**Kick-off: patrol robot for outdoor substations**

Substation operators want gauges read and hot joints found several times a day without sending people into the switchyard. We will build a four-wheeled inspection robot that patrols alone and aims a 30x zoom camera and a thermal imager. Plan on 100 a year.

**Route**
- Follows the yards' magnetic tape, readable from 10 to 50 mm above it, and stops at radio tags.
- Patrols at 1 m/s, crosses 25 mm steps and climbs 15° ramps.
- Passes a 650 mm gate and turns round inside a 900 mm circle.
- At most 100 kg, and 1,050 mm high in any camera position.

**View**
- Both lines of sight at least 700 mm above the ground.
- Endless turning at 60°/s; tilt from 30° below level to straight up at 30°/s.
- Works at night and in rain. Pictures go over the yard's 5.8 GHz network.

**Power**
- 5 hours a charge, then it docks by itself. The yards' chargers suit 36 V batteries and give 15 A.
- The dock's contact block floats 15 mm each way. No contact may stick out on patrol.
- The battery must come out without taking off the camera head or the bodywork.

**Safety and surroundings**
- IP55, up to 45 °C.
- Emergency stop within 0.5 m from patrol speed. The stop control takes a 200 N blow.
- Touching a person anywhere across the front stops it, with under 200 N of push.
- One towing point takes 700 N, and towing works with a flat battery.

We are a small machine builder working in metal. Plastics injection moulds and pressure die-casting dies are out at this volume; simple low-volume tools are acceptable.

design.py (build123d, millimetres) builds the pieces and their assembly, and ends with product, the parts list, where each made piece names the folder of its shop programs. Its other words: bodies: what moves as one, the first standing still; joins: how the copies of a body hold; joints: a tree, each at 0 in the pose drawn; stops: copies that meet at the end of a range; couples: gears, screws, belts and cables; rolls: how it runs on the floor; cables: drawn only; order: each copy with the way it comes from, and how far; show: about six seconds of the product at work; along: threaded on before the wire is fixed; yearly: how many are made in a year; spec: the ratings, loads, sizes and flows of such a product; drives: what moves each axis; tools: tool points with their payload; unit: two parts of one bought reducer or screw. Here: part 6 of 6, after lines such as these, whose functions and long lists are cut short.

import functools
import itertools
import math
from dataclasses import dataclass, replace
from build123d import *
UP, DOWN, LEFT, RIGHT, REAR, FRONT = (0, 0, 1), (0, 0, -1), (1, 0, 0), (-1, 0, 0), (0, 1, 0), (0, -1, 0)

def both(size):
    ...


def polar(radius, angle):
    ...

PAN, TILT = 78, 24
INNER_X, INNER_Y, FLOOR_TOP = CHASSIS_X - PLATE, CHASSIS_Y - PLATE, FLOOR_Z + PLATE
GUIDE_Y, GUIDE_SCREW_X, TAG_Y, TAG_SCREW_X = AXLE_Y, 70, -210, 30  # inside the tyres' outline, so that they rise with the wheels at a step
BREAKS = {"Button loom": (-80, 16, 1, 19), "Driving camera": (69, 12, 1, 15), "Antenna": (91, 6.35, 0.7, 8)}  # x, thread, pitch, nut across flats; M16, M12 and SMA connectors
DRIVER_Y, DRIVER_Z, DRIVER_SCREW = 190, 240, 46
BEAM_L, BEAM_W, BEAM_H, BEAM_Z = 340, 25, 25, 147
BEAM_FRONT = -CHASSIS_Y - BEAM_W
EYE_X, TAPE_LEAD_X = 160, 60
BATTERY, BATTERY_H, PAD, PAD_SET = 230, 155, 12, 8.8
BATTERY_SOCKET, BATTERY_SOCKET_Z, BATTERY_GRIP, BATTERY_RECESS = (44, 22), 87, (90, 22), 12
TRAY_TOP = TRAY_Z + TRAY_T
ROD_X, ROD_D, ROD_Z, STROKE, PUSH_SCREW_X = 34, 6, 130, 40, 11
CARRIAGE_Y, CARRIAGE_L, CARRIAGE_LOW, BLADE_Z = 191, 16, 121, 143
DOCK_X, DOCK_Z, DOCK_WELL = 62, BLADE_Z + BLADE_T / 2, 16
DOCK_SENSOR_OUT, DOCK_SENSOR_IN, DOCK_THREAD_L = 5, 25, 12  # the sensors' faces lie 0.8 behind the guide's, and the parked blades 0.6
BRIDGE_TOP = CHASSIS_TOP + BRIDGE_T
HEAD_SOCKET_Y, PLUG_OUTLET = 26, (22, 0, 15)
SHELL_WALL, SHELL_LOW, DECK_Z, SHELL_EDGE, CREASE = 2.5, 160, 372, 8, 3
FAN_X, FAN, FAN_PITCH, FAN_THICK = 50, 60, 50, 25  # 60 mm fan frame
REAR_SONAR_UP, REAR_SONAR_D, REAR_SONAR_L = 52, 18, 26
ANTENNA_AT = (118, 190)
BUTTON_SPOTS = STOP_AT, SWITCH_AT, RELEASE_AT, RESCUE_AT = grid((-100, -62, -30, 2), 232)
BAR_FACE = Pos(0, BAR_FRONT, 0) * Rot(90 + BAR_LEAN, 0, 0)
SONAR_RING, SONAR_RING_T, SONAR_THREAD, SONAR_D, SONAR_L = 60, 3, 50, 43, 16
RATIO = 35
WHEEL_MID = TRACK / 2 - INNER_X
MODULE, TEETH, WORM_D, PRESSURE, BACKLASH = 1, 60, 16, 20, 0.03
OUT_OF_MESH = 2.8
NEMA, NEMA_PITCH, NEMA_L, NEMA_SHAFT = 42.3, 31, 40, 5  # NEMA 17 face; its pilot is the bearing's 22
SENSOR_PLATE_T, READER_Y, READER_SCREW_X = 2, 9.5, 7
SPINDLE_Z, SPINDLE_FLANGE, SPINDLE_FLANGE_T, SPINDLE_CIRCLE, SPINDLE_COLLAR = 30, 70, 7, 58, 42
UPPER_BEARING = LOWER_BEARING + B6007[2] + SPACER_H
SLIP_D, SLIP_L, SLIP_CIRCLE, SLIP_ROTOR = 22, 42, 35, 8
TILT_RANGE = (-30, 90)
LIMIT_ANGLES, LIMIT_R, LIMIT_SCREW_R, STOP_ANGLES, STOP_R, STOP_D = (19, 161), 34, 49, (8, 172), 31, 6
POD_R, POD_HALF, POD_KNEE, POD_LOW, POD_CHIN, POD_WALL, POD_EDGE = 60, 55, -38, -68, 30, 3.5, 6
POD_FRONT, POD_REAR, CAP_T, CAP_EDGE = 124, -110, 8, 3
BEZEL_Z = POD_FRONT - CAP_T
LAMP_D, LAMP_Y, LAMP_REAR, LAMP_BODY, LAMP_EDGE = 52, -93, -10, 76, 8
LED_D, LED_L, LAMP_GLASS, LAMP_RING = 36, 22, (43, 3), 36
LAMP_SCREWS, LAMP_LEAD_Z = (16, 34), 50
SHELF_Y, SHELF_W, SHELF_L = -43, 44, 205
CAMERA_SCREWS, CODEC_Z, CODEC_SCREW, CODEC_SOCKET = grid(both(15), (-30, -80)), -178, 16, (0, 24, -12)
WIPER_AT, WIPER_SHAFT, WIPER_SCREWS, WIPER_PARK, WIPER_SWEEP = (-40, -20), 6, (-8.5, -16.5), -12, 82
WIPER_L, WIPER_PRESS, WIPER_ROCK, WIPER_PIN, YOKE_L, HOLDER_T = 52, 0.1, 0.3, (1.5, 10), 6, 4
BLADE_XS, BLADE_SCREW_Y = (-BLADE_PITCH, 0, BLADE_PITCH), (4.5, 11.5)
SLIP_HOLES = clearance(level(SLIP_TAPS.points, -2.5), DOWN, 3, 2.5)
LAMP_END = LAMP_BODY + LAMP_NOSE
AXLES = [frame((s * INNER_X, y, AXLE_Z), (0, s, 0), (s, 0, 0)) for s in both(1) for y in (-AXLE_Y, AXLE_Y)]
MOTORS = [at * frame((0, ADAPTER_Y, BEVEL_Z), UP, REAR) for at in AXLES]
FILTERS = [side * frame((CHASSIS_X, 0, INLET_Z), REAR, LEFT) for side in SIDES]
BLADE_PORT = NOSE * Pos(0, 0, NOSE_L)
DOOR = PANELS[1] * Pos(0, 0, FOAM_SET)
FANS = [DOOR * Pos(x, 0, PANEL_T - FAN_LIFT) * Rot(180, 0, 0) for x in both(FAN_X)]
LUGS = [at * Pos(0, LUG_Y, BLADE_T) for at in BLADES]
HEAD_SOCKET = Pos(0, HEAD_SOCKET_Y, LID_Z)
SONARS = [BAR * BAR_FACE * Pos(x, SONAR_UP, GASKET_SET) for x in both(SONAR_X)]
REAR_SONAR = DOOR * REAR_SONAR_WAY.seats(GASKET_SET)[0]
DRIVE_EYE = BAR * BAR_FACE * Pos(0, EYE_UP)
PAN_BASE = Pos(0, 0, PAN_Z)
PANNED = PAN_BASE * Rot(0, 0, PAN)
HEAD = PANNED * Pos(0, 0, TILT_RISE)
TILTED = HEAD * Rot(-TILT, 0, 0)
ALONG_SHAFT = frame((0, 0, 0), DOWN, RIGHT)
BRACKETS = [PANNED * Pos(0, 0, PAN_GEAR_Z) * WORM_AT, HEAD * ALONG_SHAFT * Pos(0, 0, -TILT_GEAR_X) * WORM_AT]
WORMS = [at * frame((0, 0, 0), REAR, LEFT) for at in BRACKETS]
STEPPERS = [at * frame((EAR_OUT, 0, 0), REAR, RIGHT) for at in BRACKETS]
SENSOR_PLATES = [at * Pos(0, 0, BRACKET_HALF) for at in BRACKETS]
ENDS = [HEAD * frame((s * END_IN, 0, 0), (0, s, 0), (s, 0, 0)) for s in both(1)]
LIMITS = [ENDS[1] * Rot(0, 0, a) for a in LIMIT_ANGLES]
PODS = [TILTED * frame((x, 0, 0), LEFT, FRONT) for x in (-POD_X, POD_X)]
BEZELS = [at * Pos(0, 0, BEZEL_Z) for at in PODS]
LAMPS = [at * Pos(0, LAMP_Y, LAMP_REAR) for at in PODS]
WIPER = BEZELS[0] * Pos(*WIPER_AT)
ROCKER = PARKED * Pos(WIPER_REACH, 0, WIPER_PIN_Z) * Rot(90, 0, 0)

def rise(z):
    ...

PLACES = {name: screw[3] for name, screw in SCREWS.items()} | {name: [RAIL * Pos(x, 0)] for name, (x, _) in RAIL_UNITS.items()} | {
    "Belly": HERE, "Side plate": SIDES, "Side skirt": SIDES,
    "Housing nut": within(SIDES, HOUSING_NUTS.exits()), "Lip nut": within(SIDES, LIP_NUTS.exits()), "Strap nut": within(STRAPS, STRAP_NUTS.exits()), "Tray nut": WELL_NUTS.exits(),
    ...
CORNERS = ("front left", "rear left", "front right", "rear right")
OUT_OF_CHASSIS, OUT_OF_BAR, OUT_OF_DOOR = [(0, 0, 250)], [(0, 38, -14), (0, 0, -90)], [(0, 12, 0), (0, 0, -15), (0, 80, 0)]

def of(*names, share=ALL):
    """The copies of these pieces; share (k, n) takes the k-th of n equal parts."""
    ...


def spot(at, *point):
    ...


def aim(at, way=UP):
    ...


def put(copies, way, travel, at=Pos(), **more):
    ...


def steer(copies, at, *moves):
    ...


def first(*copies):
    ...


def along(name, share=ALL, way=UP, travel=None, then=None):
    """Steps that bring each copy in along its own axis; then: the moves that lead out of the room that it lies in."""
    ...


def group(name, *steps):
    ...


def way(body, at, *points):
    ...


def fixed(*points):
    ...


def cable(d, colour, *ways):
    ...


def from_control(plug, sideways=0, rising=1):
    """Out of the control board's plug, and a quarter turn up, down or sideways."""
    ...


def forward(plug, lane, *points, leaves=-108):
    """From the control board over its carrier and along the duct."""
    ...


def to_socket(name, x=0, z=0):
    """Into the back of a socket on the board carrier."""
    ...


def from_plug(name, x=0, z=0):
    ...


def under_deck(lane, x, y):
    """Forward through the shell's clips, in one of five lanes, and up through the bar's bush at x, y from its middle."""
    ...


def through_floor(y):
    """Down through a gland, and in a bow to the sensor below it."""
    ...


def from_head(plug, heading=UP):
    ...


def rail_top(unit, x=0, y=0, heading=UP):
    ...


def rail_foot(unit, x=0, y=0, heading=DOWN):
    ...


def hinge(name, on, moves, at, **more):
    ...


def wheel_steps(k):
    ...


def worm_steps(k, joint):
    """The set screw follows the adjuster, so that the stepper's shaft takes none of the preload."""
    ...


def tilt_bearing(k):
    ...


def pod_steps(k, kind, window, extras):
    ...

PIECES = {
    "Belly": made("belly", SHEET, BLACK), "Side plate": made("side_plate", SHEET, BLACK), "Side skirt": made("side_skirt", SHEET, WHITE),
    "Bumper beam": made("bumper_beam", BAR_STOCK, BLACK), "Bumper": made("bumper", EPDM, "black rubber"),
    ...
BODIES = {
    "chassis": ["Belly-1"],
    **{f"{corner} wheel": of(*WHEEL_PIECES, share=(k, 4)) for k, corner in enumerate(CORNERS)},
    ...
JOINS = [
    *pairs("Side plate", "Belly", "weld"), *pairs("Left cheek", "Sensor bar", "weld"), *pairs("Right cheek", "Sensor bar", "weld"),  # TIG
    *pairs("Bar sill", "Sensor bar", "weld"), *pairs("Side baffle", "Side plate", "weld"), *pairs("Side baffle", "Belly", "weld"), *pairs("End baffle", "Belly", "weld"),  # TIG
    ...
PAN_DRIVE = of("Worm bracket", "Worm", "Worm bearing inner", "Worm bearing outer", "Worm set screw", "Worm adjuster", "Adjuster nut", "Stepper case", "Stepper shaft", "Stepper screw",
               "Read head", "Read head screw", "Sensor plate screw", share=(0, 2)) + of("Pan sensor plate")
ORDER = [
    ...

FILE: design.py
    put("@mast", UP, 30), *along("Bridge screw"), *along("Shell pillar"), *along("Tail pillar"), *along("Side skirt", way=LEFT), *along("Skirt screw"),
    *along("End seal", way=REAR), put(of("Side seal"), UP, 220),
    *[group(f"sonar {k + 1}", first(f"Sensor bezel-{k + 1}"), along("Ultrasonic unit", (k, 2), DOWN, 20), along("Bezel seal", (k, 2), DOWN, 20)) for k in range(2)],
    *[group(name, first(host), along("Bar nut", (k, 4))) for k, (name, host) in enumerate(zip(("left cheek", "right cheek", "front sill", "rear sill"), of("Left cheek", "Right cheek", "Bar sill")))],
    group("sensor bar", first("Sensor bar-1"), put("@left cheek", LEFT, 30), put("@right cheek", RIGHT, 30), steer("@front sill", Pos(), (0, 20, 0), (0, 0, -30)), steer("@rear sill", Pos(), (0, -20, 0), (0, 0, -30)),
          put(["@sonar 1"], UP, 20, BAR_FACE), put(["@sonar 2"], UP, 20, BAR_FACE), along("Bezel nut", travel=13.5, then=OUT_OF_BAR),
          along("Driving camera", travel=30), along("Driving camera nut", travel=24, then=OUT_OF_BAR), along("Pilot lamp", way=DOWN, travel=12, then=OUT_OF_BAR)),
    group("door", first("Service door-1"), along("Fan standoff", way=DOWN), along("Vent cowl"), along("Cowl roof", way=DOWN), along("Rear sonar seal"), along("Rear sonar", travel=35), along("Rear sonar nut", travel=30),
          along("Vent filter"), put(of("Fan"), DOWN, 15, DOOR), along("Fan screw")),
    group("shell", first("Shell-1"), along("Panel insert", way=DOWN), along("Panel gasket"), along("Button plate", way=DOWN), along("Loom clip", way=DOWN),
          along("Pedestal gasket"), along("Bar bush"), along("Bar gasket"), put("@sensor bar", UP, 15), along("Bar sleeve"), along("Bar screw"), along("Antenna", travel=20), along("Antenna nut"),
          put(of("Stop button", "Power switch", "Release switch", "Rescue socket"), UP, 50), along("Button nut", travel=45)),
    put("@shell", UP, 480), *along("Deck washer"), *along("Deck screw"), *[steer(f"{name} plug-1", Pos(), *OUT_OF_DOOR) for name in reversed(BREAKS)],
    *along("Front panel"), put("@door", UP, 45, DOOR), *along("Panel screw"),
    group("pedestal", first("Pedestal front-1"), put("Pedestal back-1", REAR, 20), put("Pedestal lid-1", UP, 10)), put("@pedestal", UP, 240),
    *along("Plinth ring", (0, 2)), *along("Plinth"), *along("Plinth screw"), *along("Plinth ring", (1, 2)),
    group("battery", first("Battery tray-1"), along("Drain"), along("Battery pad"), along("Tray gasket", travel=20), along("Battery")), put("@battery", DOWN, 180),
    *along("Catch spacer", way=DOWN), *along("Tray catch", way=DOWN), *along("Catch screw"), *along("Tray screw"),
    *worm_steps(0, "pan"), *worm_steps(1, "tilt"),
    group("pan cartridge", first("Pan hub-1"), along("Pan hub ring", travel=30), put(of("Pan bearing inner", "Pan bearing outer", share=(1, 2)), DOWN, 45), along("Bearing spacer", way=DOWN, travel=30), along("Inner spacer", way=DOWN, travel=30),
          put(of("Pan bearing inner", "Pan bearing outer", share=(0, 2)), DOWN, 25), along("Pan circlip", way=DOWN), along("Pan spindle", way=DOWN, travel=75),
          steer("Wheel key-1", PAN_BASE, (5, 0, 0), (0, 0, 35)), along("Worm wheel", (0, 2), travel=35), along("Lock nut"), along("Wheel set screw", (0, 2), travel=20), along("Magnet ring", (0, 2)),
          put(of("Slip ring body", "Slip ring rotor"), DOWN, 60), along("Slip ring screw")),
    group("quill", first("Cable quill-1"), along("Drive hose", way=DOWN)),
    group("neck", first("Neck-1"), along("Pan seal"), along("Grease plug")),
    group("tilt shaft", first("Tilt shaft-1"), along("Wheel key", (1, 2)), along("Worm wheel", (1, 2), DOWN, 60), along("Wheel set screw", (1, 2)), along("Magnet ring", (1, 2), travel=160),
          along("Trip ring", travel=50), along("Trip set screw"), put(tilt_bearing(1), UP, 40, ENDS[1])),
    group("tilt unit", first("Drive end plate-1"), put(tilt_bearing(0), DOWN, 15, ENDS[0]), along("Bearing keeper", way=DOWN), along("Keeper screw"),
          put("@tilt shaft", DOWN, 40, ENDS[0]), along("Tilt circlip", travel=25), along("Tilt seal", (0, 2), travel=25),
          put("@tilt drive", FRONT, 50, BRACKETS[1]), along("Tilt bracket dowel"), along("Tilt bracket screw")),
    group("board unit", first("Board end plate-1"), along("Tilt seal", (1, 2)), along("Wave spring", way=DOWN), along("Stop pin", travel=25), along("Limit switch", way=DOWN), along("Limit switch screw"),
          along("Board pillar", (1, 2)), along("Gap pad"), along("Head board"), along("Board screw", (1, 2))),
    group("thermal window", first("Thermal mount-1"), along("Thermal window", way=DOWN)),
    group("wiper arm", first("Wiper arm-1"), along("Blade holder", way=DOWN), along("Wiper pin"), along("Wiper blade", way=DOWN)),
    *pod_steps(0, "camera", "Camera window-1", [*along("Wiper ring", way=DOWN), put(of("Wiper case", "Wiper shaft"), DOWN, 25, WIPER), *along("Wiper screw"), put("@wiper arm", UP, 10, WIPER), *along("Wiper nut")]),
    *pod_steps(1, "thermal", "@thermal window", []),
    group("head", first("Head housing-1"), along("Head dowel"), put("@pan drive", LEFT, 130, HEAD), put("@pan cartridge", DOWN, 60, aside=dict.fromkeys(PAN_DRIVE, aim(HEAD, (0, -OUT_OF_MESH, 0)))),
          along("Pan hub screw"), along("Pan bracket dowel", travel=20), along("Pan bracket screw"), steer("@quill", HEAD, (0, 0, 50), (130, 0, 0)), put("@neck", DOWN, 40), along("Spindle screw"),
          along("Head gasket"), put("@tilt unit", UP, 200, ENDS[0]), put("@board unit", UP, 40, ENDS[1]), along("End plate screw"),
          put("Shaft ring-1", RIGHT, 10, HEAD), put("Shaft ring-2", LEFT, 10, HEAD), put("@camera pod", RIGHT, 30, HEAD), put("@thermal pod", LEFT, 30, HEAD), along("Pod set screw"),
          along("Rear gasket"), along("Rear cap"), along("Rear cap screw")),
    put("@head", UP, 40), *along("Neck screw"),
    *[step for k in range(4) for step in wheel_steps(k)],
    *[group(f"filter {k + 1}", first(f"Filter frame-{k + 1}"), along("Inlet filter", (k, 2), DOWN)) for k in range(2)],
    *[steer(f"@filter {k + 1}", at, (0, -121, 0), (0, 0, 130)) for k, at in enumerate(FILTERS)], *along("Filter screw"),
]

# Supply rails
#   36 V, plus: battery (50 Ah) > breaker 32 A > plus terminal > contactor > the bridged tops of the two 20 A fuses, on 6 mm2; each fuse's foot > its side's front driver > rear driver, on 2.5 mm2.
#   36 V, minus: battery > minus terminal > the contactor's second pole, on 6 mm2; that pole's foot > each side's front driver > rear driver, on 2.5 mm2.
#         These and the converters' feeds are single cores, red and black; a lead of the other rails has its return in the same sheath.
#         At rated power the four draw 26 A. A driver's 20 A peak is phase current at low speed; its draw is limited to 12 A for 3 s, so 24 A a side and 48 A in all.
#   24 V 2.5 A: terminals, fuse 3 A > converter > safety relay, instant contact > trunk socket > head socket > slip ring > head board, on two poles each way; the board makes 12 V for the pods.
#         Its two TMC2226 drivers (2 A rms) are set to the steppers' 1.5 A: 9.3 N m after the worm. The head draws 1.5 A on patrol and 2.4 A with both axes at rated torque; lamps and wiper work at rest only.
#   12 V 5 A: terminals, fuse 3 A > converter > computer (2 A), router and radio (0.8 A), control board with the safety relay (1.7 A).
#   Charging: three blades (plus, minus, sense) > the battery's charge port, 15 A, which is dead until the dock signals on the sense blade. The power switch wakes the battery's protection board.
#         The dock's steel-faced contact block floats 15 mm each way behind a funnel 20 deep. The robot creeps back until the nose meets it, and the blades run 39 into it only when both dock sensors see it.
# Stopping
#   Stop button > safety relay. At once it cuts the head (pan, tilt, wiper) and the push rod, and opens the drivers' quick-stop input: they ramp down at 2 m/s2, in 0.6 s,
#         which is under the 2.6 m/s2 that would tip the robot on a 15 degree slope. After 0.8 s it drops the contactor, and the brakes (22 N m a wheel) close on standing wheels.
#   Tape switch > the drivers' forward-enable input, by wire: pressed or broken, it stops forward travel and leaves reverse free.
#         Within 0.6 m of an echo the robot creeps at 0.1 m/s with its push limited to 150 N; the strip trips within 1.5 mm and the robot stops in 5 more, before the tow eyes are reached at 9.5.
#   Release switch: opens the stop loop, and gives the brakes 24 V (1.2 A) for towing, from the converter or, with a flat battery, from the rescue socket.
# Loads
#   Each wheel motor and its brake: its servo driver, by one power cable; its encoder: the same driver, by one signal cable. CAN, quick stop, forward enable and release loop from driver to driver.
#   Guide sensors, tag reader, three ultrasonic units, dock sensors, the battery's gauge, fans, push rod and pilot lamps: one plug each on the control board. Driving camera: the computer.
#   Router: one port each for the zoom camera, the thermal camera, the computer and the radio, and one spare.
#   Steppers, read heads and limit switches: one plug each on the head board. Each pod's video encoder feeds its camera and lamp, and the wiper.
#   Both fans blow out, under the cowl; air comes in through filters behind the skirts, and what water gets in leaves by the tray's drains.
#   The slip ring's lead lies in a loop in the plinth, so the head can be lifted a hand's width and unplugged. The battery's leads have 200 of slack, and are unplugged under the floor.
DRIVER_LOW, DRIVER_TOP, DRIVER_MID, DRIVER_FACE = DRIVER_Z - 36, DRIVER_Z + 36, INNER_X - 13, INNER_X - 26
PORT_Z, NET_Z, NET_TOP, SOCKET_Z = TRAY_TOP + 16, TRAY_TOP + 12, TRAY_TOP + 24, BRIDGE_TOP - 12
SOCKET_Y, BUTTON_LOW = BATTERY / 2 - BATTERY_RECESS, DECK_Z - 36
CHARGE_LOOP_Z = 225  # the blades' leads stand in a bow between the rear motors, which pays out the slide's stroke
PLUS_POLE, MINUS_POLE = -9, 9  # from the contactor's middle
POD_LOOP = [(4, 20, -38), (0, 28, -62), (0, 8, -74), (0, SHELF_Y + CODEC_SOCKET[1], BEZEL_Z + CODEC_Z + CODEC_SOCKET[2], FRONT)]
CABLES = [
    cable(5, "red", fixed((4, -SOCKET_Y, 175, FRONT), (4, -127, 175, FRONT), (6, -200, 165), rail_foot("Breaker", heading=UP))),
    cable(5, "black", fixed((14, -SOCKET_Y, 175, FRONT), (14, -127, 175, FRONT), (16, -200, 160), rail_foot("Terminal block", 8, 8, UP))),
    cable(4.5, "red", fixed(rail_top("Breaker", 0, -14), (27, -244, 310), rail_top("Terminal block", 0, 8, DOWN))),
    cable(4.5, "red", fixed(rail_top("Terminal block", 0, -14), (48, -245, 310), rail_top("Contactor", PLUS_POLE, 6, DOWN))),
    cable(4.5, "black", fixed(rail_top("Terminal block", 8, 14), (61, -227, 311), rail_top("Contactor", MINUS_POLE, 14, DOWN))),
    cable(3, "red", fixed(rail_foot("Terminal block", -8, -6), (6, -247, 184), rail_foot("Converter 12 V", 0, -6, UP))),
    cable(3, "black", fixed(rail_foot("Terminal block", 8, -6), (9, -247, 177), rail_foot("Converter 12 V", -8, -6, UP))),
    cable(3, "red", fixed(rail_foot("Terminal block", -8, -14), (-21, -255, 174), rail_foot("Converter 24 V", 0, -14, UP))),
    cable(3, "black", fixed(rail_foot("Terminal block", 8, -14), (-17, -255, 167), rail_foot("Converter 24 V", -8, -14, UP))),
    cable(4.5, "red", fixed(rail_foot("Contactor", PLUS_POLE, -14), (88, -255, 182, LEFT), (120, -255, 212, UP), (120, -255, 292, UP), (106, -255, 309, RIGHT), rail_top("Drive fuses", 0, -14, DOWN))),
    cable(3.5, "red", fixed(rail_foot("Drive fuses", 3, 8), (119, -232, 181), (DRIVER_MID, -232, DRIVER_LOW, UP))),
    cable(3.5, "black", fixed(rail_foot("Contactor", MINUS_POLE, 14), (110, -225, 174), (DRIVER_MID, -224, DRIVER_LOW, UP))),
    cable(3.5, "red", fixed(rail_foot("Drive fuses", -3), (50, -236, 166), (-108, -234, 166), (-DRIVER_MID, -232, DRIVER_LOW, UP))),
    cable(3.5, "black", fixed(rail_foot("Contactor", MINUS_POLE, 8), (45, -229, 171), (-108, -226, 171), (-DRIVER_MID, -224, DRIVER_LOW, UP))),
    *[cable(3.5, colour, fixed((x, -160, DRIVER_TOP, UP), (x, -130, 299, REAR), (x, 130, 299, REAR), (x, 160, DRIVER_TOP, DOWN))) for colour, out in (("red", 4), ("black", 8)) for x in both(DRIVER_MID + out)],
    *[cable(3.5, "violet", fixed((x, -148, DRIVER_TOP, UP), (x, -128, 291, REAR), (x, 128, 291, REAR), (x, 148, DRIVER_TOP, DOWN))) for x in both(DRIVER_MID - 2)],
    *[cable(d, colour, fixed((s * 111.5, e * 179, z, (0, e, 0)), (s * 111.5, e * 205, (z + to) / 2), (s * DRIVER_FACE, e * 231, to, (s, 0, 0))))
      for s in both(1) for e in both(1) for d, colour, z, to in ((6, "orange", 234, 212), (4.5, "green", 292, 270))],
    *[cable(3.5, "violet", from_control(f"{side} drives", s, 0), fixed((90 * s, 244, 285), (124 * s, 242, 294), (DRIVER_MID * s, 236, DRIVER_TOP, DOWN))) for side, s in (("left", 1), ("right", -1))],
    cable(4, "red", forward("supply", 4, (-3, -170, 300), (-4, -222, 316, FRONT), rail_top("Converter 12 V", 15, 0, DOWN))),
    cable(4, "red", fixed(rail_top("Converter 12 V", -12, 0), (-30, -218, 314), (-28, -150, 296), (-32, -90, PORT_Z), (-32, -64, PORT_Z, REAR))),
    cable(3.5, "red", fixed(rail_top("Converter 12 V", 2, 0), (-10, -215, 320), (22, -130, 300), (28, -60, 298), (28, 16, 304, REAR), (28, 34, NET_TOP, DOWN))),
    cable(3, "red", fixed((40, 40, NET_TOP, UP), (40, 52, 300), (40, 64, NET_TOP, DOWN))),
    cable(4, "blue", fixed(rail_top("Converter 24 V", 10, 0), (-52, -218, 318), (-22, -170, 312), (18, -112, 307), (36, -84, 303), (42, -70, NET_TOP, DOWN))),
    cable(4, "blue", fixed((42, -54, NET_TOP, UP), (32, -42, 303), (8, -26, 298), (-4, -12, 298), (-4, 0, SOCKET_Z, UP))),
    cable(3, "blue", fixed(rail_top("Converter 24 V", -10, 0), (-72, -218, 322), (-30, -150, 314), (-11, -95, 304, REAR), (-11, 110, 304, REAR), (-48, 160, 318)), to_socket("Button loom", 0, 0)),
    cable(3.5, "blue", from_plug("Button loom", -3, -2), fixed((-56, 280, 313, LEFT), (RELEASE_AT[0], 254, 314, FRONT), (*RELEASE_AT, BUTTON_LOW, UP))),
    cable(3, "blue", fixed((*RESCUE_AT, BUTTON_LOW, DOWN), (-11, 232, 322), (RELEASE_AT[0] + 6, RELEASE_AT[1], BUTTON_LOW, UP))),
    cable(3, "blue", fixed((DRIVER_MID, 190, DRIVER_TOP, UP), (118, 188, 303), (92, 182, 330), (0, 176, 334, RIGHT), (-62, 180, 326)), to_socket("Button loom", 0, 4)),
    cable(3, "blue", fixed((-DRIVER_MID, 190, DRIVER_TOP, UP), (-122, 188, 301), (-100, 187, 314)), to_socket("Button loom", -4, 0)),
    cable(3, "grey", forward("head", 10, (0, 4, SOCKET_Z, UP), leaves=30)),
    cable(4, "green", fixed((104, 26, NET_Z, LEFT), (122, 25, 289), (104, 22, 303), (30, 9, 297), (16, 5, 298), (4, 2, SOCKET_Z, UP))),
    cable(4, "green", fixed((104, 12, NET_Z, LEFT), (122, 11, 289), (104, 8, 303), (30, -3, 297), (16, -4, 298), (4, -4, SOCKET_Z, UP))),
    cable(4, "green", fixed((104, 40, NET_Z, LEFT), (121, 53, NET_Z), (104, 66, NET_Z, RIGHT))),
    cable(4, "green", fixed((104, -2, NET_Z, LEFT), (124, -22, 278), (124, -85, 280), (95, -112, 294), (-40, -112, 296), (-72, -90, PORT_Z), (-72, -64, PORT_Z, REAR))),
    cable(3, "grey", forward("computer", 9, (-24, -126, 286), (-50, -102, PORT_Z), (-52, -64, PORT_Z, REAR))),
    cable(3, "black", fixed((104, 80, NET_Z, LEFT), (121, 98, 281), (113, 126, 302), (104, 160, 316)), to_socket("Antenna")),
    cable(3, "black", from_plug("Antenna"), fixed((99, 272, 328), (108, 254, 341, FRONT), (116, 208, 342), (*ANTENNA_AT, DECK_Z - 14, UP))),
    cable(3, "yellow", forward("coil", 5, (22, -160, 304), (38, -215, 324), (62, -246, 318), rail_top("Contactor", 0, -16, DOWN))),
    cable(3, "yellow", forward("bumper", 2, (14, -138, 250), (32, -185, 185), (48, -232, 151), (TAPE_LEAD_X, -262, BEAM_Z, FRONT), (TAPE_LEAD_X, BEAM_FRONT, BEAM_Z, FRONT))),
    cable(3.5, "grey", forward("front guide", 0, (-12, -138, 250), (-18, -160, 200), (-16, -165, 150)), through_floor(-GUIDE_Y)),
    cable(3.5, "grey", forward("tag", 1, (8, -132, 252), (24, -150, 210), (22, -180, 146)), through_floor(TAG_Y)),
    *[cable(3, "grey", from_control(f"{side} sonar"), fixed((36 + 7 * s, 241, 330), (56 + 6 * s, 222, 351)), under_deck(lane, 5 * s, 0), fixed((30 * s, -190, 406), (76 * s, -205, 421)),
            way("chassis", at, (0, 0, SONAR_RING_T - 1.5 - SONAR_L, UP))) for side, s, lane, at in zip(("left", "right"), both(1), (3, 2), SONARS)],
    *[cable(2, "grey", from_control("pilot lamps"), fixed((54 + 2 * s, 241, 330), (70 + 2 * s, 222, 351)), under_deck(lane, 2 * s, -6), fixed((5 * s, -215, 404)),
            way("chassis", at, (0, 0, 0, UP))) for s, lane, at in zip(both(1), (4, 1), PLACES["Pilot lamp"])],
    cable(3.5, "black", fixed((-92, -64, PORT_Z, FRONT), (-90, -88, 296), (-86, -66, 312, REAR), (-86, 80, 312, REAR), (-80, 124, 312), (-10, 146, 328), (52, 168, 320)), to_socket("Driving camera")),
    cable(3.5, "black", from_plug("Driving camera"), fixed((71, 273, 333), (76, 254, 350, FRONT)), under_deck(0, 0, 6), fixed((0, -190, 420)), way("chassis", DRIVE_EYE, (0, 0, -26, UP))),
    cable(4, "yellow", forward("stop", 3, (2, -44, 296), (30, -60, 304), (50, -62, 301), (58, -62, NET_TOP, DOWN), leaves=-10)),
    cable(3, "yellow", fixed((*STOP_AT, DECK_Z - 42, DOWN), (-97, 233, 308), (-76, 234, 299, LEFT), (-46, 234, 308), (RELEASE_AT[0] - 6, RELEASE_AT[1], BUTTON_LOW, UP))),
    cable(3, "yellow", from_plug("Button loom", 0, 3), fixed((-55, 277, 319, LEFT), (RELEASE_AT[0], 256, 320, FRONT), (RELEASE_AT[0], RELEASE_AT[1] + 6, BUTTON_LOW, UP))),
    cable(3, "yellow", fixed((72, -56, NET_TOP, UP), (60, -42, 306), (16, -10, 308, REAR), (14, 115, 308, REAR), (-40, 168, 324)), to_socket("Button loom", 4, 2)),
    cable(3, "grey", forward("battery", 12, (-24, -132, 264), (-32, -150, 214), (-20, -143, 181), (-10, -122, 175, REAR), (-10, -SOCKET_Y, 175, REAR))),
    cable(3, "grey", from_control("rear sonar"), fixed((30, 246, 262), (10, 246, 295)), way("chassis", REAR_SONAR, (0, 0, -REAR_SONAR_L, UP))),
    *[cable(2.5, "red", from_control(f"{side} fan"), fixed((-4 * s, 256, 250)), way("chassis", at, (s * FAN / 2, 0, FAN_THICK / 2, (-s, 0, 0)))) for side, s, at in zip(("right", "left"), (-1, 1), FANS)],
    cable(4.5, "grey", from_control("push rod", 0, -1), fixed((-8, 222, 184, FRONT), (2, 168, 174), (6, 148, 140, DOWN))),
    *[cable(3, "grey", from_control(f"{side} dock", 0, -1), fixed((36 * s, 228, 184), (56 * s, 214, 163), (DOCK_X * s, INNER_Y - 22, DOCK_Z, REAR)),
            way("chassis", BLADE_PORT, (-DOCK_X * s, 0, -DOCK_SENSOR_IN, UP))) for side, s in (("left", 1), ("right", -1))],
    cable(3.5, "grey", from_control("rear guide", 0, -1), fixed((29, 222, 186, FRONT), (32, 166, 174), (32, 148, 140), (12, 161, 117, (-2, 1, 0))), through_floor(GUIDE_Y)),
    cable(3, "black", from_plug("Button loom", -3, 2), fixed((-72, 267, 318, LEFT), (SWITCH_AT[0], 252, 318, FRONT), (*SWITCH_AT, BUTTON_LOW, UP))),
    cable(3, "black", fixed((-12, SOCKET_Y, 181, REAR), (-12, 127, 181, REAR), (-22, 158, 200), (-34, 178, 286), (-56, 184, 313)), to_socket("Button loom", 4, -2)),
    *[cable(4, colour, way("charge slide", at, (0, 5.5, 10, UP)), fixed((x * 0.9, 205, 196), (x * 0.7, 178, CHARGE_LOOP_Z, FRONT), (x * 0.5, 152, 200), (x * 0.5, 124, 173, FRONT), (x * 0.5, SOCKET_Y, 173, FRONT)))
      for at, x, colour in zip(LUGS, BLADE_XS, ("black", "grey", "red"))],
    cable(9, "black", fixed((0, 0, BRIDGE_TOP + 50, UP)), way("chassis", HEAD_SOCKET, (0, 0, -12, UP))),
    cable(4.5, "black", way("chassis", HEAD_SOCKET, (*PLUG_OUTLET, LEFT)), way("chassis", PAN_BASE, *[(*polar(44, -90 * k), 17, (*polar(1, -90 * k - 90), 0)) for k in range(3)],
                                                                               (-32, 14, 13), (-16, 2, 11), (0, 0, SPINDLE_Z - SLIP_HOLES.depth, UP))),
    cable(4.5, "black", way("head", PANNED, (0, 0, SPINDLE_Z + SLIP_L + 10.3, UP)), way("head", HEAD, (0, 0, -44, UP), (-16, 0, -28), (-45, 0, -32)), from_head("trunk", DOWN)),
    cable(3.5, "blue", from_head("pan stepper"), way("head", HEAD, (-59, -54, -58), (-52, -54, -40), (-25, -54, -33), (40, -46, -26), (60, -40, -27)), way("head", STEPPERS[0], (0, -NEMA / 2 - 6, 7 - NEMA_L, REAR))),
    cable(3.5, "blue", from_head("tilt stepper"), way("head", HEAD, (-15, 46, -70)), way("head", STEPPERS[1], (0, -NEMA / 2 - 6, 7 - NEMA_L, REAR))),
    cable(2.5, "grey", from_head("pan encoder"), way("head", HEAD, (-40, -36, -36), (-30, -18, -38), (-24, -17, -50)), way("head", SENSOR_PLATES[0], (-11, READER_Y, -6, LEFT))),
    cable(2.5, "grey", from_head("tilt encoder"), way("head", HEAD, (-20, 30, -32), (20, 14, -32), (36, 13, -27)), way("head", SENSOR_PLATES[1], (11, READER_Y, -6, RIGHT))),
    *[cable(2, "grey", from_head(f"{end} limit"), way("head", HEAD, (-57, 56 * s, -30), (-60, 60 * s, 2), (-72, 62 * s, 22)), way("head", at, (LIMIT_SCREW_R + 5, 0, -3.5, RIGHT)))
      for end, s, at in (("lower", -1, LIMITS[0]), ("upper", 1, LIMITS[1]))],
    cable(4, "black", from_head("camera pod"), way("head", HEAD, (-30, -30, -24), (8, -28, -26)), way("pods", TILTED, (16, -8, -26), (4, -2.5, -10), (-22, -2, 0, RIGHT), (-112, 0, 0, RIGHT)),
          way("pods", PODS[0], (22, 2, -14), *POD_LOOP)),
    cable(4, "black", from_head("thermal pod"), way("head", HEAD, (-46, 18, -30)), way("pods", TILTED, (-20, 4, -25), (-4, 2.5, -10), (22, 2, 0, LEFT), (112, 0, 0, LEFT)),
          way("pods", PODS[1], (-22, 2, -14), *POD_LOOP)),
    *[cable(3, "grey", way("pods", at, (0, SHELF_Y + 9, CODEC_Z + 21, UP), (0, -20, -98, UP))) for at in BEZELS],
    *[cable(2.5, "red", way("pods", at, (14, SHELF_Y + 9, BEZEL_Z + CODEC_Z + 21, UP), (29, -40, -12), (22, -53, 12), (8, -53, 32), (0, POD_LOW + 4, LAMP_REAR + LAMP_LEAD_Z, FRONT)),
            way("pods", lamp, (0, 8, LAMP_LEAD_Z, FRONT), (0, 0, LAMP_END - LED_L, UP))) for at, lamp in zip(PODS, LAMPS)],
    cable(2.5, "red", way("pods", BEZELS[0], (-14, SHELF_Y + 9, CODEC_Z + 21, UP), (-36, -30, -110), (WIPER_AT[0], -28, -24, UP))),
]

product = {
    "name": "Four-wheel substation inspection robot",
    "yearly": 100,
    "pieces": PIECES,
    "bodies": BODIES,
    "joins": JOINS,
    "joints": [
        *[hinge(f"{corner} wheel", "chassis", f"{corner} wheel", at * rise(WHEEL_MID), axis=list(LEFT)) for corner, at in zip(CORNERS, AXLES)],
        *[hinge(f"{corner} rotor", "chassis", f"{corner} rotor", at) for corner, at in zip(CORNERS, MOTORS)],
        {"name": "charge", "type": "slide", "on": "chassis", "moves": "charge slide", "at": [0, CARRIAGE_Y, ROD_Z], "axis": list(REAR), "range": [0, STROKE]},
        hinge("pan", "chassis", "head", PAN_BASE * rise(UPPER_BEARING)),
        hinge("pan worm", "head", "pan worm", WORMS[0]),
        hinge("tilt", "head", "pods", HEAD * ALONG_SHAFT, range=[limit - TILT for limit in TILT_RANGE]),
        hinge("tilt worm", "head", "tilt worm", WORMS[1]),
        hinge("wiper", "pods", "wiper", WIPER, range=[0, WIPER_SWEEP]),
        hinge("wiper blade", "wiper", "wiper blade", ROCKER, range=[-WIPER_ROCK, WIPER_ROCK], holds_by="load"),  # it rocks until it lies flat on the glass
    ],
    "stops": [{"joint": "charge", "at": 0, "between": ["Charge carriage-1", "Push rod screw-1"]}, {"joint": "charge", "at": STROKE, "between": ["Charge carriage-1", "Charge frame-1"]}],
    "couples": [
        *[{"follows": f"{corner} rotor", "drive": f"{corner} wheel", "ratio": RATIO * (1 if k < 2 else -1), "between": of("Reducer input", "Reducer output", share=(k, 4)), "unit": True} for k, corner in enumerate(CORNERS)],
        {"follows": "pan worm", "drive": "pan", "ratio": TEETH, "between": ["Worm-1", "Worm wheel-1"]},
        {"follows": "tilt worm", "drive": "tilt", "ratio": -TEETH, "between": ["Worm-2", "Worm wheel-2"]},
    ],
    "drives": [
        *[{"joint": f"{corner} wheel", "by": of("Motor case", "Motor shaft", share=(k, 4)), "rated": 20, "peak": 45, "speed": 510, "brake": True} for k, corner in enumerate(CORNERS)],
        {"joint": "pan", "by": ["Stepper case-1", "Stepper shaft-1"], "rated": 5, "peak": 8, "speed": 60},
        {"joint": "tilt", "by": ["Stepper case-2", "Stepper shaft-2"], "rated": 6, "peak": 8, "speed": 30},
        {"joint": "wiper", "by": ["Wiper case-1", "Wiper shaft-1"], "rated": 0.15, "peak": 0.3, "speed": 180},
        {"joint": "charge", "by": ["Push rod case-1", "Push rod-1"], "rated": 50, "peak": 80, "speed": 20},
    ],
    "tools": [{"on": "Camera window-1", "at": spot(BEZELS[0], 0, 0, CAP_T), "payload_kg": 0}],
    "rolls": {"along": list(FRONT), "wheels": [[f"{corner} wheel", f"Tyre-{k + 1}"] for k, corner in enumerate(CORNERS)]},
    "cables": CABLES,
    "order": ORDER,
    "show": [
        {"move": {"roll": 500, "pan": -PAN, "tilt": -TILT}, "seconds": 2},
        {"move": {"pan": -PAN - 70, "tilt": 20}, "seconds": 1.5},
        {"light": True, "move": {"wiper": WIPER_SWEEP}, "seconds": 0.5},
        {"move": {"wiper": 0, "pan": -PAN, "tilt": 55}, "seconds": 1.2},
        {"move": {"roll": 0, "pan": 0, "tilt": 0, "charge": STROKE}, "seconds": 2},
    ],
    "spec": {"grams": 70000, "volts": 36, "ip": 55, "run_hours": 5,
             "loads": [{"on": "Stop button-1", "newtons": 200, "way": list(DOWN)}, {"on": "Tow eye-1", "newtons": 700, "way": list(FRONT)}]},
}
